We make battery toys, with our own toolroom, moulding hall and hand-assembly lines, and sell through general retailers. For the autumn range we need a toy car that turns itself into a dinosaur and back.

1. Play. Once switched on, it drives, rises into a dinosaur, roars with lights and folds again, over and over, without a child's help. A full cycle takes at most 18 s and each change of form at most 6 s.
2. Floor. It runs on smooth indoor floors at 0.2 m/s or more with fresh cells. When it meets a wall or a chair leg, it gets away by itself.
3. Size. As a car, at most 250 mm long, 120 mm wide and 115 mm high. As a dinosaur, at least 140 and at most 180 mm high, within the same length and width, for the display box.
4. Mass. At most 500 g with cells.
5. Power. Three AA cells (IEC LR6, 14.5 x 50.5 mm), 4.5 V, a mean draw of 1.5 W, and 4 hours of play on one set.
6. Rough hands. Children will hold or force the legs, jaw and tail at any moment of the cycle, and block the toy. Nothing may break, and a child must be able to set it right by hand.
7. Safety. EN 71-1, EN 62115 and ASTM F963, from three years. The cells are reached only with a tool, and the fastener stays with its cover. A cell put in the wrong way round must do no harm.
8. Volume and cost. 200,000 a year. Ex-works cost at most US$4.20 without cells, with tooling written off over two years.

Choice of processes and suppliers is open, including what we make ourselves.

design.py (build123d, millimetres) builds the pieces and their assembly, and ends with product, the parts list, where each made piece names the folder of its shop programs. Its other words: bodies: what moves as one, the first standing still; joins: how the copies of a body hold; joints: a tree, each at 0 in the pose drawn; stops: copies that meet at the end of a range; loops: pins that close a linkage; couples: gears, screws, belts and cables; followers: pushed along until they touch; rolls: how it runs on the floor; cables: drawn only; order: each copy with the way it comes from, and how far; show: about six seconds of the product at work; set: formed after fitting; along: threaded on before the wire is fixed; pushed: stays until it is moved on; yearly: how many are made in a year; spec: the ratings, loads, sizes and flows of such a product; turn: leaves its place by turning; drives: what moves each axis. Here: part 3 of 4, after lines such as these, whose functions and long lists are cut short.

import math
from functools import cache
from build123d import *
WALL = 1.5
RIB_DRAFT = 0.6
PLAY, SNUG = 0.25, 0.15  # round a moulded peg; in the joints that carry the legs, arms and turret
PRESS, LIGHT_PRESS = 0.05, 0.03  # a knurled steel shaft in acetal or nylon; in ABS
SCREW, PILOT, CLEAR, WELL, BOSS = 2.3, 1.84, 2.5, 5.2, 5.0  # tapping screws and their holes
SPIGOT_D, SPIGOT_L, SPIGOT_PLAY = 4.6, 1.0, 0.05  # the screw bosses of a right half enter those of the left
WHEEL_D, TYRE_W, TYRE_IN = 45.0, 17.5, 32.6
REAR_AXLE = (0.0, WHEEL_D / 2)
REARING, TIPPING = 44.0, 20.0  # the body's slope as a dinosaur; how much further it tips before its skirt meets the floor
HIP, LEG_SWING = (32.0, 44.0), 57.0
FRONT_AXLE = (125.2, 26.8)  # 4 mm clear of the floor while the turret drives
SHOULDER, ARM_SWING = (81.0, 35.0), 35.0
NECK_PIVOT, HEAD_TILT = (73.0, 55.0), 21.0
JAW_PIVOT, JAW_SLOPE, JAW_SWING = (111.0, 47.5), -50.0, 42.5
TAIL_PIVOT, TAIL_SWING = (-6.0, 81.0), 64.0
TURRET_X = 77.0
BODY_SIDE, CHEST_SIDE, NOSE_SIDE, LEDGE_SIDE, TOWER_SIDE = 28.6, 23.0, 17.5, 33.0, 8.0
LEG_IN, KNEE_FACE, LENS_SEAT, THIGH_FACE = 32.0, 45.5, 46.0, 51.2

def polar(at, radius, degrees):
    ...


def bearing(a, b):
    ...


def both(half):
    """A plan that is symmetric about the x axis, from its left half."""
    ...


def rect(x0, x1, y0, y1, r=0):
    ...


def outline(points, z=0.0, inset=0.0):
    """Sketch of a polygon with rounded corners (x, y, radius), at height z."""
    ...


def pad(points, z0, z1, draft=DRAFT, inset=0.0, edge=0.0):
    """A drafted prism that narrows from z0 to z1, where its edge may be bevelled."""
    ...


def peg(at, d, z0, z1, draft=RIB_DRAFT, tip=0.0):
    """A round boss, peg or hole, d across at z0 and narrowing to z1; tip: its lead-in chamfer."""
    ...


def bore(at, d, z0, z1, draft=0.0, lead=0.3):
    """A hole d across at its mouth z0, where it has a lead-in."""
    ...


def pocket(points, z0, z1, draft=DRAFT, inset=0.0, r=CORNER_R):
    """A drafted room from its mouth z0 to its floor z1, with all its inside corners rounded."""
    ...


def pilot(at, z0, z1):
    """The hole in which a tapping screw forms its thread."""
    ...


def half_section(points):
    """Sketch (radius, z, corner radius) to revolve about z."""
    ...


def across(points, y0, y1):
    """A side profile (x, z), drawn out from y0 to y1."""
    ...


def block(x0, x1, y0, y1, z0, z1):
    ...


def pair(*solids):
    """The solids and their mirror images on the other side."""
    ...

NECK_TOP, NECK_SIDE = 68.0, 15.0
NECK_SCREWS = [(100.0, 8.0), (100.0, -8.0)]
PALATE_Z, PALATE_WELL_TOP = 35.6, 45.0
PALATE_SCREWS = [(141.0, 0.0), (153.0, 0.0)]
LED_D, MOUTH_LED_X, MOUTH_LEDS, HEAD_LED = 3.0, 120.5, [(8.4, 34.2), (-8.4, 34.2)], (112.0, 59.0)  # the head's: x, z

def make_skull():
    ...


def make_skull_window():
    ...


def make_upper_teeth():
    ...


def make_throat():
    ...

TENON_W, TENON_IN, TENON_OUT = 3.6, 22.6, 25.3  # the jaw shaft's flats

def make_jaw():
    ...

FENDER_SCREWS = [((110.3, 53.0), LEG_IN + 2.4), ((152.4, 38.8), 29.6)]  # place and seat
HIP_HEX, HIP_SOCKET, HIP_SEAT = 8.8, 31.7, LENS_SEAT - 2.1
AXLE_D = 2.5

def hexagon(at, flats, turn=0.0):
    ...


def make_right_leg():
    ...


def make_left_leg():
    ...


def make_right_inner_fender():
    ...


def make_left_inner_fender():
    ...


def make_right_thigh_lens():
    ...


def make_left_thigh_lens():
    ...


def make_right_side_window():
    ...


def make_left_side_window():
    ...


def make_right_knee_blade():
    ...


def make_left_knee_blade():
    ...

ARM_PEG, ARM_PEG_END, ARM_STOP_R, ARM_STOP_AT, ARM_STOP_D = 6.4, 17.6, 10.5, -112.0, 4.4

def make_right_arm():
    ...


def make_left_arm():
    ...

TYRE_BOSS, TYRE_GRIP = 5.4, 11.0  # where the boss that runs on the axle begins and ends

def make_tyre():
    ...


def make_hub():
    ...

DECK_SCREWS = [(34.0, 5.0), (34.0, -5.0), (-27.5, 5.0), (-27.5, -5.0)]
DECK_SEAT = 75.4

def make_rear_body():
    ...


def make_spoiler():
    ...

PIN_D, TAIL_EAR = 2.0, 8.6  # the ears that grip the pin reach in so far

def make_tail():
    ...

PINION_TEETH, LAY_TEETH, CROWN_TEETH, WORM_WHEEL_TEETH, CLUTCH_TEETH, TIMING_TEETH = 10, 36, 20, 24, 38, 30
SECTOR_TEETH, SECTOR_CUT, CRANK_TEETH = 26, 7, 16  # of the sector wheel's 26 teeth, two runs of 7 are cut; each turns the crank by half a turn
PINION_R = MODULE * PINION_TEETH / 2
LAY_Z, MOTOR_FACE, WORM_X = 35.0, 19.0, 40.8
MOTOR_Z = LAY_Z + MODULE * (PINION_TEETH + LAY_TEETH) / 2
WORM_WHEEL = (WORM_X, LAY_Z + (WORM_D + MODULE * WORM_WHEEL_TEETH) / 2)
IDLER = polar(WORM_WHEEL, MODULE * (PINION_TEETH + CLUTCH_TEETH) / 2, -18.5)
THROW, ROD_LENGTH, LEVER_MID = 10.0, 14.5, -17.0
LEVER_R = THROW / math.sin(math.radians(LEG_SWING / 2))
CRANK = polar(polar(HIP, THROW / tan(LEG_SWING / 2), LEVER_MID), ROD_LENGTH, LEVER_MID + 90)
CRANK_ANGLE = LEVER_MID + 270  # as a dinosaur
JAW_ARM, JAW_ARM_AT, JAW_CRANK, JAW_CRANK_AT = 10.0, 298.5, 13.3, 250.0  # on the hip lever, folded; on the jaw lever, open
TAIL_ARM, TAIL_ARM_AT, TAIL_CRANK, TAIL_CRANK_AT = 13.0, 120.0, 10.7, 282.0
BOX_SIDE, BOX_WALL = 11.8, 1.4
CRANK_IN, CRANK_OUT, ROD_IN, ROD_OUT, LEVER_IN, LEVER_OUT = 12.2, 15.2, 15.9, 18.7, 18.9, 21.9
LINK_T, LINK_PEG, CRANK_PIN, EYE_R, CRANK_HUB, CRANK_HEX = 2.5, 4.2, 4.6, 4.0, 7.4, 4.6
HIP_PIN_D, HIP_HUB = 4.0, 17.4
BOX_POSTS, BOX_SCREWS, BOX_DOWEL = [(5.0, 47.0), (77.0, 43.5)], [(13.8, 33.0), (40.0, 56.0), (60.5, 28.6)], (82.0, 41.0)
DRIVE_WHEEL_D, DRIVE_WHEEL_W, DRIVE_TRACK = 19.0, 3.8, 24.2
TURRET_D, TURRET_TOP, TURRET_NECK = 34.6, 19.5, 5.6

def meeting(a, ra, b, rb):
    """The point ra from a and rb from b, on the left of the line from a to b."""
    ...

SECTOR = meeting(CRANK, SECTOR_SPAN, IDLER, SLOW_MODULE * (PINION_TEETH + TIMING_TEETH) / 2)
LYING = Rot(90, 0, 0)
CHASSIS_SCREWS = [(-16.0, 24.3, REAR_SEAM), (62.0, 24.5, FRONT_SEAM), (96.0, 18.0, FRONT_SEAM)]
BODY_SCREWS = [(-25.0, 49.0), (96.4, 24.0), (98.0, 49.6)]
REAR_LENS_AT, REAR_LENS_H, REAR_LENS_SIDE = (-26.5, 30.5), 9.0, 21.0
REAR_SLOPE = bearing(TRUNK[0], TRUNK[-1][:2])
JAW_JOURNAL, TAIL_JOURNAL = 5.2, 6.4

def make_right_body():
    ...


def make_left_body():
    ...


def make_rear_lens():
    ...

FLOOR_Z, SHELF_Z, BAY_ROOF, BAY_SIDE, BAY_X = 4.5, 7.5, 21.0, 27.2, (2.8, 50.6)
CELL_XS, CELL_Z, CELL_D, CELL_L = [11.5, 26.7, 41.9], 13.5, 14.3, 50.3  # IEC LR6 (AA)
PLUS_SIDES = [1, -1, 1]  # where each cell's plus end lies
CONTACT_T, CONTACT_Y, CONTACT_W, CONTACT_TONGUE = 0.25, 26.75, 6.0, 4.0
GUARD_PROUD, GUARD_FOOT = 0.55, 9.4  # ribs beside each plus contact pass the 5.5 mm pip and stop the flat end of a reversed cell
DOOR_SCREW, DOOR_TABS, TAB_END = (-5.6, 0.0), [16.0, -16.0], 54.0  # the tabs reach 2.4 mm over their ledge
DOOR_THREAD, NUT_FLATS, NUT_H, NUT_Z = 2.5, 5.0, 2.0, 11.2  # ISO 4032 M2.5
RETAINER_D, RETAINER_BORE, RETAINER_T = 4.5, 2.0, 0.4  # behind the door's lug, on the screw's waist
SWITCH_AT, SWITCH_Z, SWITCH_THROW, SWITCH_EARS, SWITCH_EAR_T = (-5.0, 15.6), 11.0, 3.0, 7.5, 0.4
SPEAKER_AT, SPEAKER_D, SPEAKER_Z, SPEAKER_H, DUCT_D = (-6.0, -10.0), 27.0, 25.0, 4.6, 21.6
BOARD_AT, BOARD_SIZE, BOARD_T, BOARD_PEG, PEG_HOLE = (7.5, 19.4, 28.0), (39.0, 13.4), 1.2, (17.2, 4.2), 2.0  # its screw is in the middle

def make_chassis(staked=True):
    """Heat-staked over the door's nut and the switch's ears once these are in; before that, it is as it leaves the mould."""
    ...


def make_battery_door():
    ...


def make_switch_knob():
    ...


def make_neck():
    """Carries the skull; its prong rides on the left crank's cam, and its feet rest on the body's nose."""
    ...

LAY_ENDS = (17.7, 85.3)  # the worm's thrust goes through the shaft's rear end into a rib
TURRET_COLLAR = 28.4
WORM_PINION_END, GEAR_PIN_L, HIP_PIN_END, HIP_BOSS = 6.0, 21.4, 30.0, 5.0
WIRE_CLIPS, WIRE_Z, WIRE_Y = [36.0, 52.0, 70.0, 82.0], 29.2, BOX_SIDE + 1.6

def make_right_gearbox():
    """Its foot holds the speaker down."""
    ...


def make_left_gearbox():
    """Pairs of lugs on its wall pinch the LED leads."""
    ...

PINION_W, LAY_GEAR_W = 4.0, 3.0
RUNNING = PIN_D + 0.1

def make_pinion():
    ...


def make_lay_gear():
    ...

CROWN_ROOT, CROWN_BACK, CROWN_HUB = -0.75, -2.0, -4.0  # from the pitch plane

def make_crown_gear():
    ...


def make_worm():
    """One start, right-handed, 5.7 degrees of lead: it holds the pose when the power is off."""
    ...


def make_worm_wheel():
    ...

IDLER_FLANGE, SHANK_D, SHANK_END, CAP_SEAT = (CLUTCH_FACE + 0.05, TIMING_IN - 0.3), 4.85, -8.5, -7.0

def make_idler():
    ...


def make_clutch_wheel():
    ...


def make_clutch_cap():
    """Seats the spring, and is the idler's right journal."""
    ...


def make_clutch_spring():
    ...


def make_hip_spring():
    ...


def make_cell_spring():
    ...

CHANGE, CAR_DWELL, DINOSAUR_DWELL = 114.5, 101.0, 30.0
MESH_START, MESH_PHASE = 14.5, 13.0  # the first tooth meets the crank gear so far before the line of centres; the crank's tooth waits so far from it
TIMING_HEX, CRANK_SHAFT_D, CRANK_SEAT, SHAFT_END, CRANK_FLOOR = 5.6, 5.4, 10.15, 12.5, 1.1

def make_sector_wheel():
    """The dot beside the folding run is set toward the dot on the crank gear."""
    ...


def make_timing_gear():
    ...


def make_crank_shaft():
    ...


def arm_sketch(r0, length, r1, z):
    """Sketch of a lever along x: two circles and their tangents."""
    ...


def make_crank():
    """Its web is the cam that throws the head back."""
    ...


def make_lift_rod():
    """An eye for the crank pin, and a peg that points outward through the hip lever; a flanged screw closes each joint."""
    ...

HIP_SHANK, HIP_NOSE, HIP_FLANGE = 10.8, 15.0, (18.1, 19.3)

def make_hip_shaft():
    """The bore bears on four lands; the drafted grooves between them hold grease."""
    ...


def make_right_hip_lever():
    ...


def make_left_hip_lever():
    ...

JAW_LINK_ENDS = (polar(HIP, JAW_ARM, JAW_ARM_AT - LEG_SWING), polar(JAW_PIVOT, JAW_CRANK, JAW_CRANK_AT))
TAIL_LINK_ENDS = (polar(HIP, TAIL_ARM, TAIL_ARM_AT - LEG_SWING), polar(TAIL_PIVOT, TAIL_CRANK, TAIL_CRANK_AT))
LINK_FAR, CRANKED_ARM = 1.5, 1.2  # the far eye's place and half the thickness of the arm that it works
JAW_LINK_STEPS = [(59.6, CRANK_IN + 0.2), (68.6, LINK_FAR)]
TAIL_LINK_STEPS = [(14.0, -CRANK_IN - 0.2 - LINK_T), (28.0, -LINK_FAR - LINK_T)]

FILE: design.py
def link(ends, steps, bow):
    """A cranked link from the hip lever's peg; bow: how far its bend, at 0.3 of the length, stands off the straight line."""
    length, ((x0, z0), (x1, z1)) = math.dist(*ends), steps
    slant = math.copysign(0.8, z1 - z0)
    with BuildPart() as part:
        extrude(outline([(0, 2), (0.3 * length, bow + 2, 30), (length, 2), (length, -2), (0.3 * length, bow - 2, 30), (0, -2)], -20), amount=40, dir=(0, 0, 1))
        add([peg((x, 0), LINK_PEG + 2.6, -20, 20, 0) for x in (0, length)])
        add(across([(-5, z0), (x0 + slant, z0), (x1 + slant, z1), (length + 5, z1), (length + 5, z1 + LINK_T), (x1, z1 + LINK_T), (x0, z0 + LINK_T), (-5, z0 + LINK_T)], -10, 10), mode=Mode.INTERSECT)
        add([peg((x, 0), LINK_PEG + PLAY, -20, 20, 0) for x in (0, length)], mode=Mode.SUBTRACT)
    return part.part


def make_jaw_link():
    return link(JAW_LINK_ENDS, JAW_LINK_STEPS, -2.0)


def make_tail_link():
    return link(TAIL_LINK_ENDS, TAIL_LINK_STEPS, -0.6)


# Jaw and tail are driven through O-rings, squeezed by a fifth. These hold 70 and 22 N mm, against weights of
# 3 and 2 N mm, and slip under a hand before the links would bend.
JAW_RING, TAIL_RING, SQUEEZE = (5.5, 1.5), (PIN_D, 1.5), 0.2  # bore, cord
JAW_FLANGE, JAW_RING_Z, TAIL_LEVER_END = (-5.6, -4.4), -3.2, TAIL_EAR - 0.25
TAIL_RING_Z = TAIL_LEVER_END - 1.0


def ring_seat(ring, shaft_d):
    return shaft_d + 2 * ring[1] * (1 - SQUEEZE)


def make_jaw_shaft():
    """About the jaw's pivot, as the jaw is drawn; its square ends are cemented between the ribs of the ears."""
    shoulder, end = NOSE_SIDE - WALL - 0.2, NOSE_SIDE + 0.5
    left = [(0, -end), (JAW_JOURNAL / 2, -end), (JAW_JOURNAL / 2, -shoulder), (JAW_JOURNAL / 2 + 0.11, JAW_FLANGE[0]), (4.2, JAW_FLANGE[0])]
    right = [(4.2, JAW_FLANGE[1]), (JAW_JOURNAL / 2 + 0.2, JAW_FLANGE[1]), (JAW_JOURNAL / 2, shoulder), (JAW_JOURNAL / 2, end), (0, end)]
    with BuildPart() as part:
        revolve(half_section([*left, *right]), Axis.Z)
        add([pad(rect(-3.6, 3.6, -0.7, 0.7), JAW_FLANGE[0], -shoulder, RIB_DRAFT).rotate(Axis.Z, a) for a in (0, 90)])  # ribs that bear on the left wall
        add([pad(rect(-TENON_W / 2, TENON_W / 2, -1.75, 1.75), side * end, side * TENON_OUT, RIB_DRAFT) for side in (1, -1)])
    return part.part


def make_jaw_lever():
    """Rides on the jaw shaft, between its flange and the body's wall."""
    angle, back, front = JAW_CRANK_AT - JAW_SLOPE, JAW_FLANGE[1] + 0.2, NOSE_SIDE - WALL - 0.2
    tip, seat = polar((0, 0), JAW_CRANK, angle), ring_seat(JAW_RING, JAW_JOURNAL + 0.4)
    with BuildPart() as part:
        extrude(arm_sketch(seat / 2 + 1.3, JAW_CRANK, 3.0, 0).rotate(Axis.Z, angle), amount=CRANKED_ARM, both=True)
        add([peg((0, 0), seat + 2.4, 0, back), peg((0, 0), seat + 0.4, 0, front), peg(tip, LINK_PEG, CRANKED_ARM, LINK_FAR + LINK_T + 0.2, 0)])
        add([bore((0, 0), seat, back, JAW_RING_Z + 1, lead=0.2), peg((0, 0), JAW_JOURNAL + 0.4 + PLAY, back, front), pilot(tip, LINK_FAR + LINK_T + 0.2, -CRANKED_ARM)], mode=Mode.SUBTRACT)
    return part.part


def make_tail_lever():
    """About the tail's pivot, as the tail is drawn; a ring in each end grips the tail pin."""
    angle, shoulder = TAIL_CRANK_AT - TAIL_SWING, TOWER_SIDE - WALL - 0.2
    tip = polar((0, 0), TAIL_CRANK, angle)
    with BuildPart() as part:
        add([peg((0, 0), TAIL_JOURNAL + 1.1, 0, shoulder), peg((0, 0), TAIL_JOURNAL + 0.04, shoulder, TAIL_LEVER_END)])
        add([peg((0, 0), RUNNING, 0, TAIL_LEVER_END, -RIB_DRAFT), peg((0, 0), ring_seat(TAIL_RING, PIN_D), TAIL_LEVER_END, TAIL_RING_Z - 1.0, 0)], mode=Mode.SUBTRACT)
        mirror(about=Plane.XY)
        extrude(arm_sketch(3.0, TAIL_CRANK, 2.9, 0).rotate(Axis.Z, angle) - Face(Wire.make_circle(2)), amount=CRANKED_ARM, both=True)
        add(peg(tip, LINK_PEG, -CRANKED_ARM, -LINK_FAR - LINK_T - 0.2, 0))
        add(pilot(tip, -LINK_FAR - LINK_T - 0.2, CRANKED_ARM), mode=Mode.SUBTRACT)
    return part.part


# ---------------------------------------------------------------- Turret, drawn about its axis
# Both wheels are fast on the axle. The toy runs straight until it needs about 0.6 N; then the hard wheel skids, and the rubber one rolls the turret round.
# That one is on the crown gear's side, so its push F adds to the upright shaft's torque: 16.9 F, against 3.6 F of friction in the neck (6.3 F if dry).
DRIVE_Z, COVER_Z, TURRET_SIDE = DRIVE_WHEEL_D / 2, (2.0, 3.3), 9.9
TURRET_SCREW, TURRET_SEAT, TURRET_WINDOW = (12.0, 0.0), 5.8, rect(-12.6, -6.6, -3.5, 3.5, 0.5)
TURRET_PINION_Z, THRUST_COLLAR, TURRET_ROOF = 13.2, 8.0, TURRET_TOP - 0.95  # only the small collar bears on the gearbox
TURRET_BOX = both([(-12.5, TURRET_SIDE - 3, 1), (-10, TURRET_SIDE, 2), (11, TURRET_SIDE, 3), (15.6, 4.6, 2)])

TYRE_SEAT, TYRE_STRETCH, TYRE_RIDGE, WHEEL_BOSS = 14.0, 0.6, 0.4, 0.3
TYRE_GROWTH = 0.5  # of the drive tyre's tread as it is stretched on


def make_turret():
    ceiling, thrust = TURRET_PINION_Z + PINION_W + 0.05, CROWN_HUB - PINION_R - 0.03
    with BuildPart() as part:
        add([pad(TURRET_BOX, TURRET_ROOF, COVER_Z[1], RIB_DRAFT), peg((0, 0), THRUST_COLLAR, TURRET_ROOF, TURRET_TOP - 0.02, 0), peg((0, 0), TURRET_NECK, TURRET_TOP - 0.1, TURRET_COLLAR + 0.05, RIB_DRAFT, 0.2)])
        add(pocket(TURRET_BOX, COVER_Z[1], ceiling, RIB_DRAFT, BOX_WALL + 0.1), mode=Mode.SUBTRACT)
        add([pad(rect(TURRET_SCREW[0] - 2.5, 15.6, -2.5, 2.5, 2), TURRET_ROOF, TURRET_SEAT, RIB_DRAFT), pad(rect(-12.3, -11.1, -3.2, 3.2), COVER_Z[1], COVER_Z[0] + 0.2, 0)])
        add(pad(rect(-2.8, 2.8, -TURRET_SIDE + 0.6, thrust + 0.08), TURRET_ROOF - 0.5, DRIVE_Z - 2.4, RIB_DRAFT))  # keeps the crown gear in mesh
        add([pad(rect(9, 17, -4.2, 4.2), COVER_Z[1], TURRET_SEAT), pilot(TURRET_SCREW, TURRET_SEAT, 17), bore((0, 0), PIN_D + 0.08, ceiling, TURRET_COLLAR + 1)], mode=Mode.SUBTRACT)
        add(across([(-1.14, 2), (-1.04, DRIVE_Z + 1.03, 1.03), (1.04, DRIVE_Z + 1.03, 1.03), (1.14, 2)], -12, 12), mode=Mode.SUBTRACT)
    return part.part


def make_turret_cover():
    inner = (DRIVE_TRACK - DRIVE_WHEEL_W) / 2
    with BuildPart() as part:
        add(peg((0, 0), TURRET_D, COVER_Z[1], COVER_Z[0], 0))
        add([peg(TURRET_SCREW, WELL + 2.2, COVER_Z[1], TURRET_SEAT), *pair(pad(rect(-1, 1, TURRET_SIDE - 2.0, TURRET_SIDE - 0.2), COVER_Z[1], DRIVE_Z - 1.08))])
        add(pad(rect(-3.4, 3.4, -5.2, -1.4, 0.5), COVER_Z[1], COVER_Z[1] - 0.3, 0), mode=Mode.SUBTRACT)  # under the crown gear
        add([peg(TURRET_SCREW, WELL - 0.4, COVER_Z[0], TURRET_SEAT - 1.3), peg(TURRET_SCREW, CLEAR, COVER_Z[0], TURRET_SEAT, 0), pad(TURRET_WINDOW, 1, 4, 0),
             *pair(pad(rect(-7.8, 7.8, inner - 0.4, inner + DRIVE_WHEEL_W + 0.4, 1.6), 1, 4, 0))], mode=Mode.SUBTRACT)
    return part.part


def turret_wheel(rim):
    """Pressed on the axle's knurl; rim: the half section of its tread. Only its boss can touch the turret."""
    w, hole, r = DRIVE_WHEEL_W / 2, (PIN_D - PRESS) / 2, rim[-1][0]
    with BuildPart() as part:
        revolve(half_section([*rim, (r - 1.5, w), (r - 1.8, 1), (3.0, 1), (2.6, w + WHEEL_BOSS), (hole + 0.2, w + WHEEL_BOSS), (hole, w + WHEEL_BOSS - 0.2), (hole, 0)]), Axis.Z)
        mirror(about=Plane.XY)
    return part.part


def tyre_seat(r):
    """Half section of the drive wheel's rim, with the ridge that keeps the tyre on."""
    return [(r + TYRE_RIDGE, 0), (r + TYRE_RIDGE, 0.3), (r, 0.9), (r, DRIVE_WHEEL_W / 2)]


def tyre_keys(r):
    return [peg(polar((0, 0), r, 30 + 60 * k), 1.6, -DRIVE_WHEEL_W / 2, DRIVE_WHEEL_W / 2, 0) for k in range(6)]


def make_drive_wheel():
    with BuildPart() as part:
        add([turret_wheel(tyre_seat(TYRE_SEAT / 2)), *tyre_keys(TYRE_SEAT / 2)])
    return part.part


def make_drive_tyre():
    """As moulded; stretched over the drive wheel's ridge and keys, it is as large as the slip wheel."""
    r, seat = (DRIVE_WHEEL_D - TYRE_GROWTH) / 2, (TYRE_SEAT - TYRE_STRETCH) / 2
    with BuildPart() as part:
        revolve(half_section([*tyre_seat(seat), (r - 0.1, DRIVE_WHEEL_W / 2, 1.0), (r, 0)]), Axis.Z)
        mirror(about=Plane.XY)
        add(tyre_keys(seat), mode=Mode.SUBTRACT)
    return part.part


def make_slip_wheel():
    r = DRIVE_WHEEL_D / 2
    return turret_wheel([(r, 0), (r - 0.1, DRIVE_WHEEL_W / 2, 0.8)])


# ---------------------------------------------------------------- Steel shafts and pins, from z = 0 up
SHAFTS = {"Lay shaft": (PIN_D, LAY_ENDS[1] - LAY_ENDS[0]), "Turret shaft": (PIN_D, 18.4), "Drive axle": (PIN_D, DRIVE_TRACK + DRIVE_WHEEL_W + 2 * WHEEL_BOSS),
          "Gear pin": (PIN_D, GEAR_PIN_L), "Hip pin": (HIP_PIN_D, 2 * HIP_PIN_END), "Neck pin": (PIN_D, 43.0), "Tail pin": (PIN_D, 24.0)}
SHAFT_TIP = 0.2
KNURLS = {"Neck pin": [(38.4, 42.6)], "Lay shaft": [(3.2, 8.0), (17.6, 22.8), (51.4, 54.8)], "Turret shaft": [(0.4, 3.6), (15.4, 18.0)],
          "Drive axle": [(0.4, 4.0), (8.0, 10.8), (24.6, 28.2)], "Hip pin": [(18.6, 24.6)], "Tail pin": [(0.3, 3.2)]}  # under what is pressed on
AXLE_HEAD, HEAD_SEAT = (4.6, 1.0), TYRE_IN + TYRE_GRIP + 0.1  # each wheel runs free, so that the toy can spin on the spot
CLIP_GROOVE, CLIP_D, CLIP_T = 2.0, 5.0, 0.4  # GB/T 896 E-ring, size 2
AXLE_GROOVE = (2 * HEAD_SEAT, 2 * HEAD_SEAT + CLIP_T + 0.1)
REAR_AXLE_L, STUB_AXLE_L = 2 * HEAD_SEAT + 2.1, HEAD_SEAT - LEG_IN


def shaft(name):
    d, length = SHAFTS[name]
    with BuildPart() as part:
        with BuildSketch():
            Circle(d / 2)
        extrude(amount=length)
        chamfer(part.edges().filter_by(GeomType.CIRCLE), SHAFT_TIP)
    return part.part


def make_lay_shaft():
    return shaft("Lay shaft")


def make_turret_shaft():
    return shaft("Turret shaft")


def make_gear_pin():
    return shaft("Gear pin")


def make_neck_pin():
    return shaft("Neck pin")


def make_tail_pin():
    return shaft("Tail pin")


def make_hip_pin():
    return shaft("Hip pin")


def make_drive_axle():
    return shaft("Drive axle")


def axle_profile(length):
    """A headed axle, from under its head."""
    head, r = AXLE_HEAD[0] / 2, AXLE_D / 2
    return [(0, -AXLE_HEAD[1]), (head - 0.3, -AXLE_HEAD[1]), (head, 0.3 - AXLE_HEAD[1]), (head, 0), (r, 0), (r, length - SHAFT_TIP), (r - SHAFT_TIP, length), (0, length)]


def make_rear_axle():
    with BuildPart() as part:
        revolve(half_section(axle_profile(REAR_AXLE_L)), Axis.Z)
        revolve(half_section(rect(CLIP_GROOVE / 2, AXLE_D, *AXLE_GROOVE)), Axis.Z, mode=Mode.SUBTRACT)
    return part.part


def make_stub_axle():
    with BuildPart() as part:
        revolve(half_section(axle_profile(STUB_AXLE_L)), Axis.Z)
    return part.part


# ---------------------------------------------------------------- Contacts and board
# A contact is drawn flat: x along the bay, y up from the cells' axis, z toward the cells. It has a finger behind each cell, whose barbed tongue
# enters the bay's roof. The plus pip meets the bare finger; a spring is soldered to the finger at each minus end.
CONTACT_FOOT, STRAP_TOP, FINGER_TOP = 6.3 - CELL_Z, GUARD_FOOT - 0.4 - CELL_Z, BAY_ROOF - 0.02 - CELL_Z
TONGUE_TOP, TAB_TOP, BARB = BAY_ROOF + WALL - 0.1 - CELL_Z, 25.2 - CELL_Z, 0.15
TAB_HOLE, TAB_HOLE_AT = 1.0, (0.0, TAB_TOP - 1.6)
BRIDGE_CELLS = [(CELL_XS[0] - CELL_XS[1]) / 2, (CELL_XS[1] - CELL_XS[0]) / 2]


def contact_outline(cells, top):
    w, t = CONTACT_W / 2, CONTACT_TONGUE / 2
    edge = [(w, STRAP_TOP), (w, FINGER_TOP), (t, FINGER_TOP), (t, FINGER_TOP + 0.4), (t + BARB, FINGER_TOP + 0.4), (t, TONGUE_TOP - 0.2), (t - 0.3, top)]
    finger = [*edge, *[(-u, v) for u, v in reversed(edge)]]
    fingers = [(x + u, v) for x in reversed(cells) for u, v in finger]
    return [(cells[0] - w, CONTACT_FOOT), (cells[-1] + w, CONTACT_FOOT), *fingers[1:-1]]


def make_bridge_contact():
    with BuildPart() as part:
        extrude(outline(contact_outline(BRIDGE_CELLS, TONGUE_TOP)), amount=CONTACT_T)
    return part.part


def make_terminal_contact():
    with BuildPart() as part:
        extrude(outline(contact_outline([0.0], TAB_TOP)), amount=CONTACT_T)
        add(peg(TAB_HOLE_AT, TAB_HOLE, 0, 1, 0), mode=Mode.SUBTRACT)
    return part.part


# JST ZH sockets, each with its own number of poles: poles, and the middle of the row on the board.
SOCKETS = {"Supply": (4, (-14.8, 4.4)), "Motor": (2, (-16.3, -3.7)), "LED": (6, (8.8, 4.4))}
POLE_PITCH, SOCKET_Y, SOCKET_H, PLUG_TOP = 1.5, (-2.2, 1.3), 4.5, 5.6


def make_board():
    with BuildPart() as part:
        with BuildSketch():
            Rectangle(*BOARD_SIZE)
            Circle(CLEAR / 2, mode=Mode.SUBTRACT)
            with Locations(BOARD_PEG):
                Circle(PEG_HOLE / 2, mode=Mode.SUBTRACT)
        extrude(amount=BOARD_T)
    return part.part


# ---------------------------------------------------------------- Bought parts
def screw(length, head=4.4):
    """Tapping screw with a pan head, or with a flange where the head is wider."""
    flange = [(head / 2, 0), (head / 2, 0.5), (2.2, 0.5)] if head > 4.4 else [(2.2, 0)]
    with BuildPart() as part:
        revolve(half_section([(0, -length), (0.25, -length), (SCREW / 2, 1.84 - length), (SCREW / 2, 0), *flange, (2.2, 1.1), (1.45, 1.91), (0, 1.91)]), Axis.Z)
        add([block(-1.2, 1.2, -0.25, 0.25, 1.1, 2), block(-0.25, 0.25, -1.2, 1.2, 1.1, 2)], mode=Mode.SUBTRACT)
    return part.part


def make_short_screw():
    return screw(6)


def make_screw():
    return screw(8)


def make_flanged_screw():
    return screw(5, 6.0)


def make_arm_screw():
    return screw(10, 8.0)


DOOR_SCREW_L, DOOR_SCREW_THREAD = 8.0, 3.4


def make_door_screw():
    """Captive: its short thread is driven through the nylon retainer once, which then stays on the waist."""
    r, waist, start = DOOR_THREAD / 2, 0.9, DOOR_SCREW_THREAD - DOOR_SCREW_L
    with BuildPart() as part:
        revolve(half_section([(0, -DOOR_SCREW_L), (r - 0.3, -DOOR_SCREW_L), (r, 0.3 - DOOR_SCREW_L), (r, start), (waist, start), (waist, 0), (2.3, 0), (2.3, 1.0), (1.5, 1.8), (0, 1.8)]), Axis.Z)
        add([block(-1.2, 1.2, -0.25, 0.25, 0.9, 2), block(-0.25, 0.25, -1.2, 1.2, 0.9, 2)], mode=Mode.SUBTRACT)
    return part.part


def make_door_retainer():
    with BuildPart() as part:
        with BuildSketch():
            Circle(RETAINER_D / 2)
            Circle(RETAINER_BORE / 2, mode=Mode.SUBTRACT)
        extrude(amount=RETAINER_T)
    return part.part


def make_door_nut():
    with BuildPart() as part:
        extrude(outline(hexagon((0, 0), NUT_FLATS)), amount=NUT_H)
        add(peg((0, 0), DOOR_THREAD, 0, NUT_H, 0), mode=Mode.SUBTRACT)
    return part.part


def make_axle_clip():
    with BuildPart() as part:
        with BuildSketch():
            Circle(CLIP_D / 2)
            Circle(CLIP_GROOVE / 2, mode=Mode.SUBTRACT)
            Rectangle(CLIP_D, 0.85 * CLIP_GROOVE, align=(Align.MIN, Align.CENTER), mode=Mode.SUBTRACT)
        extrude(amount=CLIP_T)
    return part.part


def plug_form(name, play=0.0):
    """The key on one side lets it in one way round."""
    half, (back, front) = POLE_PITCH * SOCKETS[name][0] / 2 + 0.25 + play, SOCKET_Y
    return [block(-half, half, back + 0.5 - play, front - 0.5 + play, 1.0, PLUG_TOP), block(-0.5 - play, 0.5 + play, back - play, 0, 1.0, PLUG_TOP)]


def socket(name):
    half = POLE_PITCH * (SOCKETS[name][0] + 1) / 2
    with BuildPart() as part:
        add(block(-half, half, *SOCKET_Y, 0, SOCKET_H))
        add(plug_form(name, -0.01), mode=Mode.SUBTRACT)
    return part.part


def plug(name):
    with BuildPart() as part:
        add(plug_form(name))
    return part.part


def make_supply_socket():
    return socket("Supply")


def make_motor_socket():
    return socket("Motor")


def make_led_socket():
    return socket("LED")


def make_supply_plug():
    return plug("Supply")


def make_motor_plug():
    return plug("Motor")


def make_led_plug():
    return plug("LED")


def o_ring(inside, cord):
    with BuildPart() as part:
        Torus((inside + cord) / 2, cord / 2)
    return part.part


def make_jaw_ring():
    return o_ring(*JAW_RING)


def make_tail_ring():
    return o_ring(*TAIL_RING)


def make_motor():
    with BuildPart() as part:
        with BuildSketch():
            Circle(10)
            Rectangle(20, 15, mode=Mode.INTERSECT)
        extrude(amount=-25)
        add([peg((0, 0), 6, 0, 1.6, 0), peg((0, 0), 10, -25, -27, 0), *[block(x - 0.15, x + 0.15, -1, 1, -28, -25) for x in (-7.5, 7.5)]])
        add(peg((0, 0), PIN_D + 0.06, -26, 2, 0), mode=Mode.SUBTRACT)
    return part.part


def make_motor_shaft():
    with BuildPart() as part:
        add(peg((0, 0), PIN_D, -25.9, 9.5, 0))
    return part.part


def make_cell():
    with BuildPart() as part:
        revolve(half_section([(0, 0), (6.75, 0), (CELL_D / 2, 0.5), (CELL_D / 2, 48.6), (6.75, 49.1), (2.55, 49.1), (2.55, CELL_L), (0, CELL_L)]), Axis.Z)
    return part.part


def make_led():
    with BuildPart() as part:
        revolve(half_section([(0, 0), (1.9, 0), (1.9, 1), (LED_D / 2, 1), (LED_D / 2, 5.16, 1.4), (0, 5.16)]), Axis.Z)
        add([block(x - 0.25, x + 0.25, -0.25, 0.25, -4, 0) for x in (-1.25, 1.25)])
    return part.part


def make_speaker():
    with BuildPart() as part:
        revolve(half_section([(0, 1), (10.5, 0.6), (10.5, 0), (SPEAKER_D / 2, 0), (SPEAKER_D / 2, 1.6), (8, 2.8), (6.5, 2.8), (6.5, SPEAKER_H), (0, SPEAKER_H)]), Axis.Z)
    return part.part


def make_switch():
    with BuildPart() as part:
        add([block(-2.9, 2.9, -5.5, 5.5, 0, 5), block(-2.9, 2.9, -9.6, 9.6, 0, SWITCH_EAR_T), *[block(-0.6, 0.6, y - 0.2, y + 0.2, 5, 8) for y in (-3, 0, 3)]])
        add([*[peg((0, way * SWITCH_EARS), 2.0, 0, 1, 0) for way in (1, -1)], block(-1.1, 1.1, -1 - SWITCH_THROW / 2, 1 + SWITCH_THROW / 2, 0, 1), block(-2, 2, -2 - SWITCH_THROW / 2, 2 + SWITCH_THROW / 2, 0.6, 3)], mode=Mode.SUBTRACT)
    return part.part


def make_switch_lever():
    with BuildPart() as part:
        add([block(-1.02, 1.02, -1, 1, -3.6, 1), block(-1.95, 1.95, -2, 2, 0.65, 2.95)])
    return part.part


# ---------------------------------------------------------------- Places, as a dinosaur
def turned(at, degrees=0.0, y=0.0):
    """A frame at (x, z), turned nose-up."""
    return Pos(at[0], y, at[1]) * Rot(0, -degrees, 0)


def swung(at, degrees):
    return turned(at, degrees) * Pos(-at[0], 0, -at[1])


def meshed(a, angle, teeth, b, teeth_b):
    """The angle at which the gear at b stands in mesh with the one at a."""
    line = bearing(a, b)
    return line + 180 + 180 / teeth_b - (angle - line) * teeth / teeth_b


def spot(frame, x, y, z):
    return [round(v, 3) for v in (frame * Pos(x, y, z)).position]


def way(frame, x, y, z):
    return [round(v, 5) for v in (frame * Pos(x, y, z)).position - frame.position]


RIGHT, LEFT, FORWARD, UPWARD = LYING, Rot(-90, 0, 0), Rot(0, 90, 0), Rot(180, 0, 0)  # z to the right, left, front; a screw driven up
SIDES = ((-1, RIGHT, LEFT), (1, LEFT, RIGHT))  # sign of y, z outward, z inward
BODY = swung(REAR_AXLE, REARING)
LEG = BODY * swung(HIP, -LEG_SWING)
HIP_LEVER = BODY * turned(HIP, -LEG_SWING)
JAW = BODY * turned(JAW_PIVOT, JAW_SLOPE)
TAIL = BODY * turned(TAIL_PIVOT, TAIL_SWING)
ARM = BODY * turned(SHOULDER)
TURRET = BODY * Pos(TURRET_X, 0, 0)
LAY = BODY * Pos(0, 0, LAY_Z) * FORWARD
MOTOR = BODY * Pos(MOTOR_FACE, 0, MOTOR_Z) * FORWARD * Rot(0, 0, 90)
SWITCH = BODY * Pos(*SWITCH_AT, SWITCH_Z)
CRANK_END = polar(CRANK, THROW, CRANK_ANGLE)
LEVER_END = polar(HIP, LEVER_R, LEVER_MID - LEG_SWING / 2)
CRANKED = BODY * turned(CRANK, CRANK_ANGLE)
SECTOR_ANGLE = bearing(SECTOR, CRANK) - MESH_START - DINOSAUR_DWELL / 2
IDLER_ANGLE = meshed(SECTOR, SECTOR_ANGLE, TIMING_TEETH, IDLER, PINION_TEETH)
WORM_WHEEL_ANGLE = meshed(IDLER, IDLER_ANGLE, CLUTCH_TEETH, WORM_WHEEL, PINION_TEETH)
TIMER, CLUTCH = BODY * turned(SECTOR, SECTOR_ANGLE), BODY * turned(IDLER, IDLER_ANGLE) * LEFT
WORM_ANGLE = 180 - (WORM_WHEEL_ANGLE + 90) * WORM_WHEEL_TEETH
LAY_GEAR_X = MOTOR_FACE + 4
WHEELS = [frame * turned(at, 12, sign * TYRE_IN) * out for frame, at in ((BODY, REAR_AXLE), (LEG, FRONT_AXLE)) for sign, out, _ in SIDES]
BOARD = BODY * Pos(*BOARD_AT) * Pos(0, 0, BOARD_T)
PLUGS = {name: BOARD * Pos(*at) for name, (_, at) in SOCKETS.items()}
LEDS = [*[BODY * Pos(MOUTH_LED_X - 1, y, z) * FORWARD for y, z in MOUTH_LEDS], BODY * Pos(HEAD_LED[0], 0, HEAD_LED[1]) * Rot(0, 0, 90)]
REAR_LENS = BODY * turned(REAR_LENS_AT, REAR_SLOPE + 180) * Pos(0, 0, WALL + 0.3) * UPWARD


def in_bay(x, side, y):
    """At one end of the cells: x along the bay, y up, z toward the middle."""
    return BODY * Pos(x, side * y, CELL_Z) * Rot(0, 0, 90 - 90 * side) * RIGHT


if __name__ == "__main__":
    tyre, hub, pinion, crown, cell, led = make_tyre(), make_hub(), make_pinion(), make_crown_gear(), make_cell(), make_led()
    crank, lift_rod, hip_shaft, hip_spring, stub_axle, tail_ring = make_crank(), make_lift_rod(), make_hip_shaft(), make_hip_spring(), make_stub_axle(), make_tail_ring()
    bridge, terminal, cell_spring = make_bridge_contact(), make_terminal_contact(), make_cell_spring()
    screw_8, screw_6, flanged, arm_screw = make_screw(), make_short_screw(), make_flanged_screw(), make_arm_screw()
    assembly = Compound(children=[
        BODY * make_chassis(),  # Chassis-1
        BODY * LYING * make_right_body(),  # Right body-1
        BODY * LYING * make_left_body(),  # Left body-1
        BODY * make_rear_body(),  # Rear body-1
        BODY * make_spoiler(),  # Spoiler-1
        REAR_LENS * make_rear_lens(),  # Rear lens-1
        BODY * make_battery_door(),  # Battery door-1
        BODY * make_throat(),  # Throat-1
        BODY * make_neck(),  # Neck-1
        BODY * make_skull(),  # Skull-1
        BODY * make_skull_window(),  # Skull window-1
        BODY * make_upper_teeth(),  # Upper teeth-1
        BODY * turned(NECK_PIVOT, 0, CHEST_SIDE - 0.5) * RIGHT * make_neck_pin(),  # Neck pin-1
        JAW * make_jaw(),  # Jaw-1
        JAW * LYING * make_jaw_shaft(),  # Jaw shaft-1
        JAW * LYING * Pos(0, 0, JAW_RING_Z) * make_jaw_ring(),  # Jaw ring-1
        JAW * LYING * make_jaw_lever(),  # Jaw lever-1
        BODY * turned(JAW_LINK_ENDS[0], bearing(*JAW_LINK_ENDS)) * LYING * make_jaw_link(),  # Jaw link-1
        TAIL * make_tail(),  # Tail-1
        TAIL * LYING * make_tail_lever(),  # Tail lever-1
        *[TAIL * out * Pos(0, 0, TAIL_RING_Z) * tail_ring for _, out, _ in SIDES],  # Tail ring
        TAIL * Pos(0, SHAFTS["Tail pin"][1] / 2, 0) * RIGHT * make_tail_pin(),  # Tail pin-1
        BODY * turned(TAIL_LINK_ENDS[0], bearing(*TAIL_LINK_ENDS)) * LYING * make_tail_link(),  # Tail link-1
        ARM * LYING * make_right_arm(),  # Right arm-1
        ARM * LYING * make_left_arm(),  # Left arm-1
        LEG * LYING * make_right_leg(),  # Right leg-1
        LEG * LYING * make_left_leg(),  # Left leg-1
        LEG * LYING * make_right_inner_fender(),  # Right inner fender-1
        LEG * LYING * make_left_inner_fender(),  # Left inner fender-1
        LEG * LYING * make_right_thigh_lens(),  # Right thigh lens-1
        LEG * LYING * make_left_thigh_lens(),  # Left thigh lens-1
        LEG * LYING * make_right_side_window(),  # Right side window-1
        LEG * LYING * make_left_side_window(),  # Left side window-1
        LEG * LYING * make_right_knee_blade(),  # Right knee blade-1
        LEG * LYING * make_left_knee_blade(),  # Left knee blade-1
        HIP_LEVER * LYING * make_right_hip_lever(),  # Right hip lever-1
        HIP_LEVER * LYING * make_left_hip_lever(),  # Left hip lever-1
        *[HIP_LEVER * out * hip_shaft for _, out, _ in SIDES],  # Hip shaft
        *[HIP_LEVER * out * Pos(0, 0, HIP_FLANGE[1]) * hip_spring for _, out, _ in SIDES],  # Hip spring
        BODY * turned(HIP, 0, -HIP_PIN_END) * LEFT * make_hip_pin(),  # Hip pin-1
        *[place * tyre for place in WHEELS],  # Tyre
        *[place * hub for place in WHEELS],  # Hub
        BODY * turned(REAR_AXLE, 0, -HEAD_SEAT) * LEFT * make_rear_axle(),  # Rear axle-1
        BODY * turned(REAR_AXLE, 0, HEAD_SEAT) * LEFT * make_axle_clip(),  # Axle clip-1
        *[LEG * turned(FRONT_AXLE, 0, sign * HEAD_SEAT) * inward * stub_axle for sign, _, inward in SIDES],  # Stub axle
        BODY * LYING * make_right_gearbox(),  # Right gearbox-1
        BODY * LYING * make_left_gearbox(),  # Left gearbox-1
        MOTOR * make_motor(),  # Motor-1
        MOTOR * make_motor_shaft(),  # Motor shaft-1
        MOTOR * Pos(0, 0, LAY_GEAR_X - MOTOR_FACE - 0.5) * pinion,  # Pinion-1
        LAY * Pos(0, 0, TURRET_X - 4.2) * Rot(180, 0, 18) * pinion,  # Pinion-2
        TURRET * Pos(0, 0, TURRET_PINION_Z + PINION_W) * UPWARD * pinion,  # Pinion-3
        LAY * Pos(0, 0, LAY_ENDS[0]) * make_lay_shaft(),  # Lay shaft-1
        LAY * Pos(0, 0, LAY_GEAR_X) * make_lay_gear(),  # Lay gear-1
        LAY * Pos(0, 0, WORM_X) * Rot(0, 0, WORM_ANGLE) * make_worm(),  # Worm-1
        BODY * turned(WORM_WHEEL, WORM_WHEEL_ANGLE) * LEFT * make_worm_wheel(),  # Worm wheel-1
        BODY * turned(WORM_WHEEL, 0, -GEAR_PIN_L / 2) * LEFT * make_gear_pin(),  # Gear pin-1
        CLUTCH * make_idler(),  # Idler-1
        CLUTCH * make_clutch_wheel(),  # Clutch wheel-1
        CLUTCH * Pos(0, 0, CAP_SEAT) * make_clutch_spring(),  # Clutch spring-1
        CLUTCH * make_clutch_cap(),  # Clutch cap-1
        CLUTCH * Pos(0, 0, SHANK_END - 1) * UPWARD * screw_8,  # Clutch screw-1
        TIMER * LYING * make_sector_wheel(),  # Sector wheel-1
        TIMER * LEFT * make_timing_gear(),  # Timing gear-1
        CRANKED * LYING * make_crank_shaft(),  # Crank shaft-1
        *[CRANKED * out * crank for _, out, _ in SIDES],  # Crank
        *[CRANKED * out * Pos(0, 0, SHAFT_END + CRANK_FLOOR) * screw_8 for _, out, _ in SIDES],  # Crank screw
        *[BODY * turned(CRANK_END, CRANK_ANGLE) * out * lift_rod for _, out, _ in SIDES],  # Lift rod
        TURRET * make_turret(),  # Turret-1
        TURRET * make_turret_cover(),  # Turret cover-1
        TURRET * Pos(0, 0, TURRET_PINION_Z + 0.1) * make_turret_shaft(),  # Turret shaft-1
        TURRET * Pos(0, 0, LAY_Z - PINION_R) * crown,  # Crown gear-1
        TURRET * Pos(0, -PINION_R, DRIVE_Z) * LEFT * crown,  # Crown gear-2
        TURRET * Pos(0, -SHAFTS["Drive axle"][1] / 2, DRIVE_Z) * LEFT * make_drive_axle(),  # Drive axle-1
        TURRET * Pos(0, -DRIVE_TRACK / 2, DRIVE_Z) * RIGHT * make_drive_wheel(),  # Drive wheel-1
        TURRET * Pos(0, -DRIVE_TRACK / 2, DRIVE_Z) * RIGHT * make_drive_tyre(),  # Drive tyre-1
        TURRET * Pos(0, DRIVE_TRACK / 2, DRIVE_Z) * RIGHT * make_slip_wheel(),  # Slip wheel-1
        *[in_bay(x, -side, CELL_L - CONTACT_Y) * cell for x, side in zip(CELL_XS, PLUS_SIDES)],  # Cell
        *[in_bay(x, -side, CONTACT_Y) * cell_spring for x, side in zip(CELL_XS, PLUS_SIDES)],  # Cell spring
        *[in_bay(x, side, CONTACT_Y + CONTACT_T) * terminal for x, side in ((CELL_XS[0], PLUS_SIDES[0]), (CELL_XS[2], -PLUS_SIDES[2]))],  # Terminal contact
        *[in_bay((CELL_XS[k - 1] + CELL_XS[k]) / 2, PLUS_SIDES[k], CONTACT_Y + CONTACT_T) * bridge for k in (1, 2)],  # Bridge contact
        SWITCH * make_switch(),  # Switch-1
        SWITCH * Pos(0, SWITCH_THROW / 2, 0) * make_switch_lever(),  # Switch lever-1
        BODY * Pos(SWITCH_AT[0], SWITCH_AT[1] + SWITCH_THROW / 2, 0) * make_switch_knob(),  # Switch knob-1
        BODY * Pos(*SPEAKER_AT, SPEAKER_Z) * make_speaker(),  # Speaker-1
        BODY * Pos(*BOARD_AT) * make_board(),  # Board-1
        PLUGS["Supply"] * make_supply_socket(),  # Supply socket-1
        PLUGS["Motor"] * make_motor_socket(),  # Motor socket-1
        PLUGS["LED"] * make_led_socket(),  # LED socket-1
        PLUGS["Supply"] * make_supply_plug(),  # Supply plug-1
        PLUGS["Motor"] * make_motor_plug(),  # Motor plug-1
        PLUGS["LED"] * make_led_plug(),  # LED plug-1
        *[place * led for place in LEDS],  # LED
        *[BODY * Pos(x, sign * y, seam - WALL) * UPWARD * screw_8 for x, y, seam in CHASSIS_SCREWS for sign in (-1, 1)],  # Chassis screw
        *[BODY * turned(at, 0, SPIGOT_L + WALL) * LEFT * screw_8 for at in BODY_SCREWS],  # Body screw
        *[BODY * turned(at, 0, SPIGOT_L + WALL) * LEFT * screw_8 for at in BOX_SCREWS],  # Gearbox screw
        *[BODY * Pos(*at, NECK_TOP - WALL) * UPWARD * screw_8 for at in NECK_SCREWS],  # Head screw
        *[BODY * Pos(*at, PALATE_WELL_TOP - WALL) * UPWARD * screw_8 for at in PALATE_SCREWS],  # Head screw
        *[BODY * turned(HIP, 0, sign * HIP_SEAT) * out * screw_8 for sign, out, _ in SIDES],  # Hip screw
        TURRET * Pos(*TURRET_SCREW, TURRET_SEAT - 1.3) * UPWARD * screw_8,  # Turret screw-1
        BODY * Pos(*DOOR_SCREW, SHELF_Z - WALL) * UPWARD * make_door_screw(),  # Door screw-1
        BODY * Pos(*DOOR_SCREW, SHELF_Z) * make_door_retainer(),  # Door retainer-1
        BODY * Pos(*DOOR_SCREW, NUT_Z) * make_door_nut(),  # Door nut-1
        *[LEG * turned(at, 0, sign * (seat - 1.3)) * inward * screw_6 for sign, _, inward in SIDES for at, seat in FENDER_SCREWS],  # Fender screw
        *[BODY * Pos(*at, DECK_SEAT + 1.2) * screw_6 for at in DECK_SCREWS],  # Deck screw
        BOARD * screw_6,  # Board screw-1
        *[ARM * Pos(0, sign * ARM_PEG_END, 0) * inward * arm_screw for sign, _, inward in SIDES],  # Arm screw
        *[BODY * turned(at, 0, sign * (face + 0.1)) * out * flanged for at, face in ((CRANK_END, ROD_OUT), (LEVER_END, LEVER_OUT)) for sign, out, _ in SIDES],  # Flanged screw
        BODY * turned(JAW_LINK_ENDS[1], 0, -LINK_FAR - LINK_T - 0.2) * RIGHT * flanged,  # Flanged screw
        BODY * turned(TAIL_LINK_ENDS[1], 0, LINK_FAR + LINK_T + 0.2) * LEFT * flanged,  # Flanged screw
    ])


# ---------------------------------------------------------------- Product
GREEN, BLACK, BLUE, WHITE = "#7fcb12 plastic", "#161618 plastic", "#0c74b8 translucent plastic", "white plastic"

MADE = {
    ("ABS", GREEN): ["Skull", "Jaw", "Tail", "Rear body", "Spoiler", "Right arm", "Left arm", "Right leg", "Left leg", "Right inner fender", "Left inner fender"],
    ("ABS", BLACK): ["Chassis", "Right body", "Left body", "Battery door", "Neck", "Jaw shaft", "Right gearbox", "Left gearbox", "Turret cover", "Tyre"],
    ("ABS", BLUE): ["Skull window", "Upper teeth", "Throat", "Rear lens", "Right thigh lens", "Left thigh lens", "Right side window", "Left side window", "Right knee blade", "Left knee blade"],
    ("ABS", "silver paint"): ["Hub"],
    ("ABS", "red plastic"): ["Switch knob"],
    ("acetal (POM)", WHITE): ["Pinion", "Worm", "Clutch wheel", "Clutch cap", "Sector wheel", "Timing gear", "Crank"],
    ("acetal (POM)", BLACK): ["Right hip lever", "Left hip lever", "Hip shaft", "Jaw lever", "Tail lever", "Jaw link", "Tail link", "Turret", "Drive wheel", "Slip wheel"],
    ("PA6", WHITE): ["Lay gear", "Crown gear", "Worm wheel", "Crank shaft", "Lift rod"],
    ("PA6-GF30", WHITE): ["Idler"],  # its teeth see 63 MPa if the clutch runs dry
    ("TPE", "black rubber"): ["Drive tyre"],
    ("cold-heading steel C10C", "nickel"): [*SHAFTS, "Rear axle", "Stub axle"],
    ("spring steel", "steel"): ["Clutch spring", "Hip spring"],
    ("spring steel", "nickel"): ["Cell spring"],
    ("steel DC01", "nickel"): ["Bridge contact", "Terminal contact"],
    ("FR4", "green"): ["Board"],
}
MOTOR_NAME, SWITCH_NAME = "130 DC motor 4.5 V 1 W with knurled shaft and 100 nF capacitor", "slide switch SS12F15 30 V 0.5 A"
BOUGHT = {
    "Motor": {"bought": MOTOR_NAME, "material": "steel", "finish": "zinc steel", "grams": 16},
    "Motor shaft": {"bought": MOTOR_NAME, "material": "steel", "finish": "steel", "grams": 0.9},
    "Switch": {"bought": SWITCH_NAME, "material": "steel", "finish": "nickel", "grams": 0.8},
    "Switch lever": {"bought": SWITCH_NAME, "material": "PA6", "finish": BLACK, "grams": 0.1},
    "Speaker": {"bought": "speaker 27 mm 8 ohm 0.25 W", "material": "steel", "finish": "zinc steel", "grams": 5},
    "Cell": {"bought": "CELL AA", "grams": 23},
    "LED": {"bought": "LED 3"},
    "Jaw ring": {"bought": "ORING {:g}x{:g}".format(*JAW_RING)},
    "Tail ring": {"bought": "ORING {:g}x{:g}".format(*TAIL_RING)},
    "Axle clip": {"bought": f"E-ring GB/T 896 size {CLIP_GROOVE:g}", "material": "spring steel", "finish": "blackened steel", "grams": 0.04, "flexible": True},
    "Door retainer": {"bought": "nylon retaining washer for M2.5, 0.4 thick", "material": "PA6", "finish": WHITE, "grams": 0.01, "flexible": True},
    "Door nut": {"bought": f"ISO4032 M{DOOR_THREAD:g}"},
    "Door screw": {"bought": "captive pan-head screw M2.5x8 with a waist", "material": "steel", "finish": "nickel", "grams": 0.4,
                   "threads": [{"male": True, "d": DOOR_THREAD, "pitch": 0.45, "from": [0, 0, DOOR_SCREW_THREAD - DOOR_SCREW_L], "to": [0, 0, -DOOR_SCREW_L]}]},
    **{name: {"bought": f"flanged tapping screw PWA 2.3x{length}", "material": "steel", "finish": "nickel", "grams": grams, "threads": [{"male": True, "d": SCREW, "pitch": -1.0, "from": [0, 0, 0], "to": [0, 0, -length]}]}
       for name, length, grams in (("Flanged screw", 5, 0.3), ("Arm screw", 10, 0.6))},
    **{f"{name} {half}": {"bought": f"JST ZH {half} {number.format(poles)} 50 V 1 A", "material": "PA6", "finish": WHITE, "grams": 0.04 * poles}
       for name, (poles, _) in SOCKETS.items() for half, number in (("socket", "B{}B-ZR"), ("plug", "ZHR-{}"))},
    **{f"{name} screw": {"bought": "TAPPING 2.3x8"} for name in ("Chassis", "Body", "Gearbox", "Head", "Hip", "Turret", "Clutch", "Crank")},
    **{f"{name} screw": {"bought": "TAPPING 2.3x6"} for name in ("Fender", "Deck", "Board")},
}


def copies(name, *numbers):
    return [f"{name}-{k}" for k in numbers]


def hinge(name, on, at, frame=BODY, y=0.0, **more):
    """A hinge across the toy; a positive turn lifts what lies ahead of it."""
    return {"name": name, "type": "hinge", "on": on, "moves": name, "at": spot(frame, at[0], y, at[1]), "axis": [0, -1, 0], **more}


def put(names, direction=None, travel=30):
    return {"put": [names] if isinstance(names, str) else names, **({"from": direction, "travel": travel} if direction else {})}


UP, DOWN, AHEAD, BEHIND, PORT, STARBOARD = way(BODY, 0, 0, 1), way(BODY, 0, 0, -1), way(BODY, 1, 0, 0), way(BODY, -1, 0, 0), [0, 1, 0], [0, -1, 0]
HANDS = (("right", "Right", 1, STARBOARD, PORT), ("left", "Left", 2, PORT, STARBOARD))  # name, piece, copy number, outward, inward
LAY_RATIO = LAY_TEETH / PINION_TEETH  # the lay shaft shares the motor's power between turret and timer
TIMER_RATIO = WORM_WHEEL_TEETH * CLUTCH_TEETH / PINION_TEETH * TIMING_TEETH / PINION_TEETH  # 274; from the motor 985, and 606 to the crank while it turns
TURRET_RATIO = CROWN_TEETH / PINION_TEETH
MOTOR_RPM = 4000  # under load at 4.5 V: a cycle takes 14.8 s, of which the car drives for 6.3; through 14.4 to 1 on the turret, 0.28 m/s on the floor
LAY_SPEED = 6 * MOTOR_RPM / LAY_RATIO  # degrees a second
SHOW_PACE = 2.5
RUN = TIMER_RATIO / 360 / TURRET_RATIO * PINION_TEETH / CROWN_TEETH * math.pi * DRIVE_WHEEL_D  # on the floor, for each degree of the sector wheel
FOLDED, UNFOLDING = DINOSAUR_DWELL / 2 + CHANGE, DINOSAUR_DWELL / 2 + CHANGE + CAR_DWELL


def crank_turn(timer):
    """How far the crank has turned when the sector wheel has turned so far."""
    return -sum(min(max((timer - start - 0.4) * SECTOR_TEETH / CRANK_TEETH, 0), 180) for start in (DINOSAUR_DWELL / 2, UNFOLDING))


def rearing(turn):
    """The body's slope, with the front wheels on the floor, when the crank has turned so far."""
    lever = meeting(polar(CRANK, THROW, CRANK_ANGLE + turn), ROD_LENGTH, HIP, LEVER_R)
    swing = bearing(HIP, lever) - LEVER_MID - LEG_SWING / 2
    return max(0, -bearing(REAR_AXLE, polar(HIP, math.dist(HIP, FRONT_AXLE), bearing(HIP, FRONT_AXLE) + swing)))


def running(timer, heading, run):
    """The toy's joints when the sector wheel has turned so far, the turret has that heading and the toy stands so far ahead."""
    return {"lay shaft": round(-timer * TIMER_RATIO), "turret": round(heading - timer * TIMER_RATIO / TURRET_RATIO, 1), "rearing": round(min(rearing(crank_turn(timer)) - rearing(0), 0), 1), "roll": round(run)}


def stage(start, end, steps):
    seconds = round((end[0] - start[0]) / steps * TIMER_RATIO / (LAY_SPEED * SHOW_PACE), 3)
    return [{"move": running(*[a + (b - a) * k / steps for a, b in zip(start, end)]), "seconds": seconds, "steady": True} for k in range(1, steps + 1)]


CYCLE = [
    ((0, 0, 0), 0),
    ((FOLDED - 24, 0, 0), 11),  # folds
    ((FOLDED, 0, 24 * RUN), 1),  # runs
    ((FOLDED + 30, 180, 24 * RUN), 1),  # is blocked, and the turret swivels
    ((FOLDED + 54, 180, 0), 1),  # backs away
    ((UNFOLDING, 360, 0), 1),
    ((UNFOLDING + 22, 360, 22 * RUN), 1),
    ((360, 360, 22 * RUN), 11),  # rears and stands
]


def lead(colour, *points):
    """An AWG 28 lead through points of the body."""
    return {"d": 0.9, "finish": f"{colour} plastic", "through": [["body", spot(BODY, *p)] for p in points]}


def pole(name, number, rise=0.0):
    """Where a lead enters its plug."""
    poles, (x, y) = SOCKETS[name]
    return (BOARD_AT[0] + x + POLE_PITCH * (number - (poles + 1) / 2), BOARD_AT[1] + y, BOARD_AT[2] + BOARD_T + PLUG_TOP + rise)


def loom(number):
    """From the LED plug through the clips on the gearbox, inside the lift rod and under the crank."""
    y, z = WIRE_Y + 0.95 * ((number - 1) // 2 - 1), WIRE_Z + 0.9 * (number % 2 - 0.5)
    start = pole("LED", number, 2)
    return [pole("LED", number), start, (start[0] + 3, y + 4, z + 7), (26, y, z + 3), *[(x + step, y, z) for x in WIRE_CLIPS for step in (-2, 2)]]


TAB_Z, SWITCH_PIN_Z, MOTOR_TAG_X = CELL_Z + TAB_HOLE_AT[1], SWITCH_Z + 8, MOTOR_FACE - 28
POLES = ((1, "black"), (2, "red"))

product = {
    "name": "Transforming dinosaur car",
    "yearly": 200000,
    "pieces": {**{name: {"folder": name.lower().replace(" ", "_"), "material": material, "finish": finish, **({"set": True} if name == "Chassis" else {})}
                  for (material, finish), names in MADE.items() for name in names}, **BOUGHT},
    "bodies": {
        "rear axle": ["Rear axle-1", "Axle clip-1"],
        "body": [*[f"{name}-1" for name in ("Chassis", "Right body", "Left body", "Rear body", "Spoiler", "Rear lens", "Battery door", "Throat", "Neck pin", "Right gearbox", "Left gearbox", "Gear pin", "Hip pin",
                                            "Motor", "Switch", "Speaker", "Board", "Door screw", "Door retainer", "Door nut", "Board screw")],
                 *[f"{name} {half}-1" for name in SOCKETS for half in ("socket", "plug")],
                 *[copy for name, count in (("Cell", 3), ("Cell spring", 3), ("Terminal contact", 2), ("Bridge contact", 2), ("LED", 3), ("Chassis screw", 6), ("Body screw", 3), ("Gearbox screw", 3), ("Deck screw", 4))
                   for copy in copies(name, *range(1, count + 1))]],
        "crank": ["Crank shaft-1", *copies("Crank", 1, 2), *copies("Crank screw", 1, 2), *copies("Flanged screw", 1, 2)],
        "timer": ["Sector wheel-1", "Timing gear-1"],
        "idler": ["Idler-1", "Clutch wheel-1", "Clutch spring-1", "Clutch cap-1", "Clutch screw-1"],
        "worm wheel": ["Worm wheel-1"],
        "lay shaft": ["Lay shaft-1", "Lay gear-1", "Worm-1", "Pinion-2"],
        "motor": ["Motor shaft-1", "Pinion-1"],
        "turret shaft": ["Turret shaft-1", "Crown gear-1", "Pinion-3"],
        "turret": ["Turret-1", "Turret cover-1", "Turret screw-1"],
        "drive axle": ["Drive axle-1", "Crown gear-2", "Drive wheel-1", "Drive tyre-1", "Slip wheel-1"],
        "head": ["Neck-1", "Skull-1", "Skull window-1", "Upper teeth-1", *copies("Head screw", 1, 2, 3, 4)],
        "jaw": ["Jaw-1", "Jaw shaft-1", "Jaw ring-1", "Jaw lever-1", "Flanged screw-5"],
        "jaw link": ["Jaw link-1"],
        "tail": ["Tail-1", "Tail lever-1", "Tail pin-1", *copies("Tail ring", 1, 2), "Flanged screw-6"],
        "tail link": ["Tail link-1"],
        "switch": ["Switch lever-1", "Switch knob-1"],
        **{name: members for side, hand, k, _, _ in HANDS for name, members in {
            f"{side} leg": [*[f"{hand} {piece}-1" for piece in ("leg", "inner fender", "thigh lens", "side window", "knee blade", "hip lever")], *[f"{piece}-{k}" for piece in ("Hip shaft", "Hip spring", "Hip screw", "Stub axle")], *copies("Fender screw", 2 * k - 1, 2 * k)],
            f"{side} front wheel": [f"Tyre-{k + 2}", f"Hub-{k + 2}"],
            f"{side} rear wheel": [f"Tyre-{k}", f"Hub-{k}"],
            f"{side} rod": [f"Lift rod-{k}", f"Flanged screw-{k + 2}"],
            f"{side} arm": [f"{hand} arm-1", f"Arm screw-{k}"],
        }.items()},
    },
    "joins": [
        *[[a, b, "press"] for a, b in (
            ("Pinion-1", "Motor shaft-1"), ("Pinion-2", "Lay shaft-1"), ("Lay gear-1", "Lay shaft-1"), ("Worm-1", "Lay shaft-1"), ("Pinion-3", "Turret shaft-1"), ("Crown gear-1", "Turret shaft-1"),
            ("Crown gear-2", "Drive axle-1"), ("Drive wheel-1", "Drive axle-1"), ("Slip wheel-1", "Drive axle-1"), ("Drive tyre-1", "Drive wheel-1"),
            ("Hip pin-1", "Right gearbox-1"), ("Stub axle-1", "Right inner fender-1"), ("Stub axle-2", "Left inner fender-1"),
            ("Neck pin-1", "Right body-1"), ("Tail pin-1", "Tail-1"), ("Switch knob-1", "Switch lever-1"), *[(f"{name} plug-1", f"{name} socket-1") for name in SOCKETS],
            *[(name, "Chassis-1") for name in (*copies("Terminal contact", 1, 2), *copies("Bridge contact", 1, 2))])],
        *[[a, b, "solder"] for a, b in (*zip(copies("Cell spring", 1, 2, 3), ("Bridge contact-1", "Bridge contact-2", "Terminal contact-2")), *[(f"{name} socket-1", "Board-1") for name in SOCKETS])],
        *[["Chassis-1", name, "stake"] for name in ("Door nut-1", "Switch-1")],  # with hot tips, at one stroke, before the speaker goes in
        *[[ring, name, "press"] for ring, names in (("Jaw ring-1", ("Jaw shaft-1", "Jaw lever-1")), *[(ring, ("Tail pin-1", "Tail lever-1")) for ring in copies("Tail ring", 1, 2)]) for name in names],
        *[[a, b, "glue"] for a, b in (
            ("Skull window-1", "Skull-1"), ("Jaw-1", "Jaw shaft-1"), ("Spoiler-1", "Rear body-1"), ("LED-1", "Throat-1"), ("LED-2", "Throat-1"),
            *zip(copies("Hub", 1, 2, 3, 4), copies("Tyre", 1, 2, 3, 4)),
            *[(f"{hand} {piece}-1", f"{hand} leg-1") for hand in ("Right", "Left") for piece in ("thigh lens", "side window", "knee blade")])],
    ],
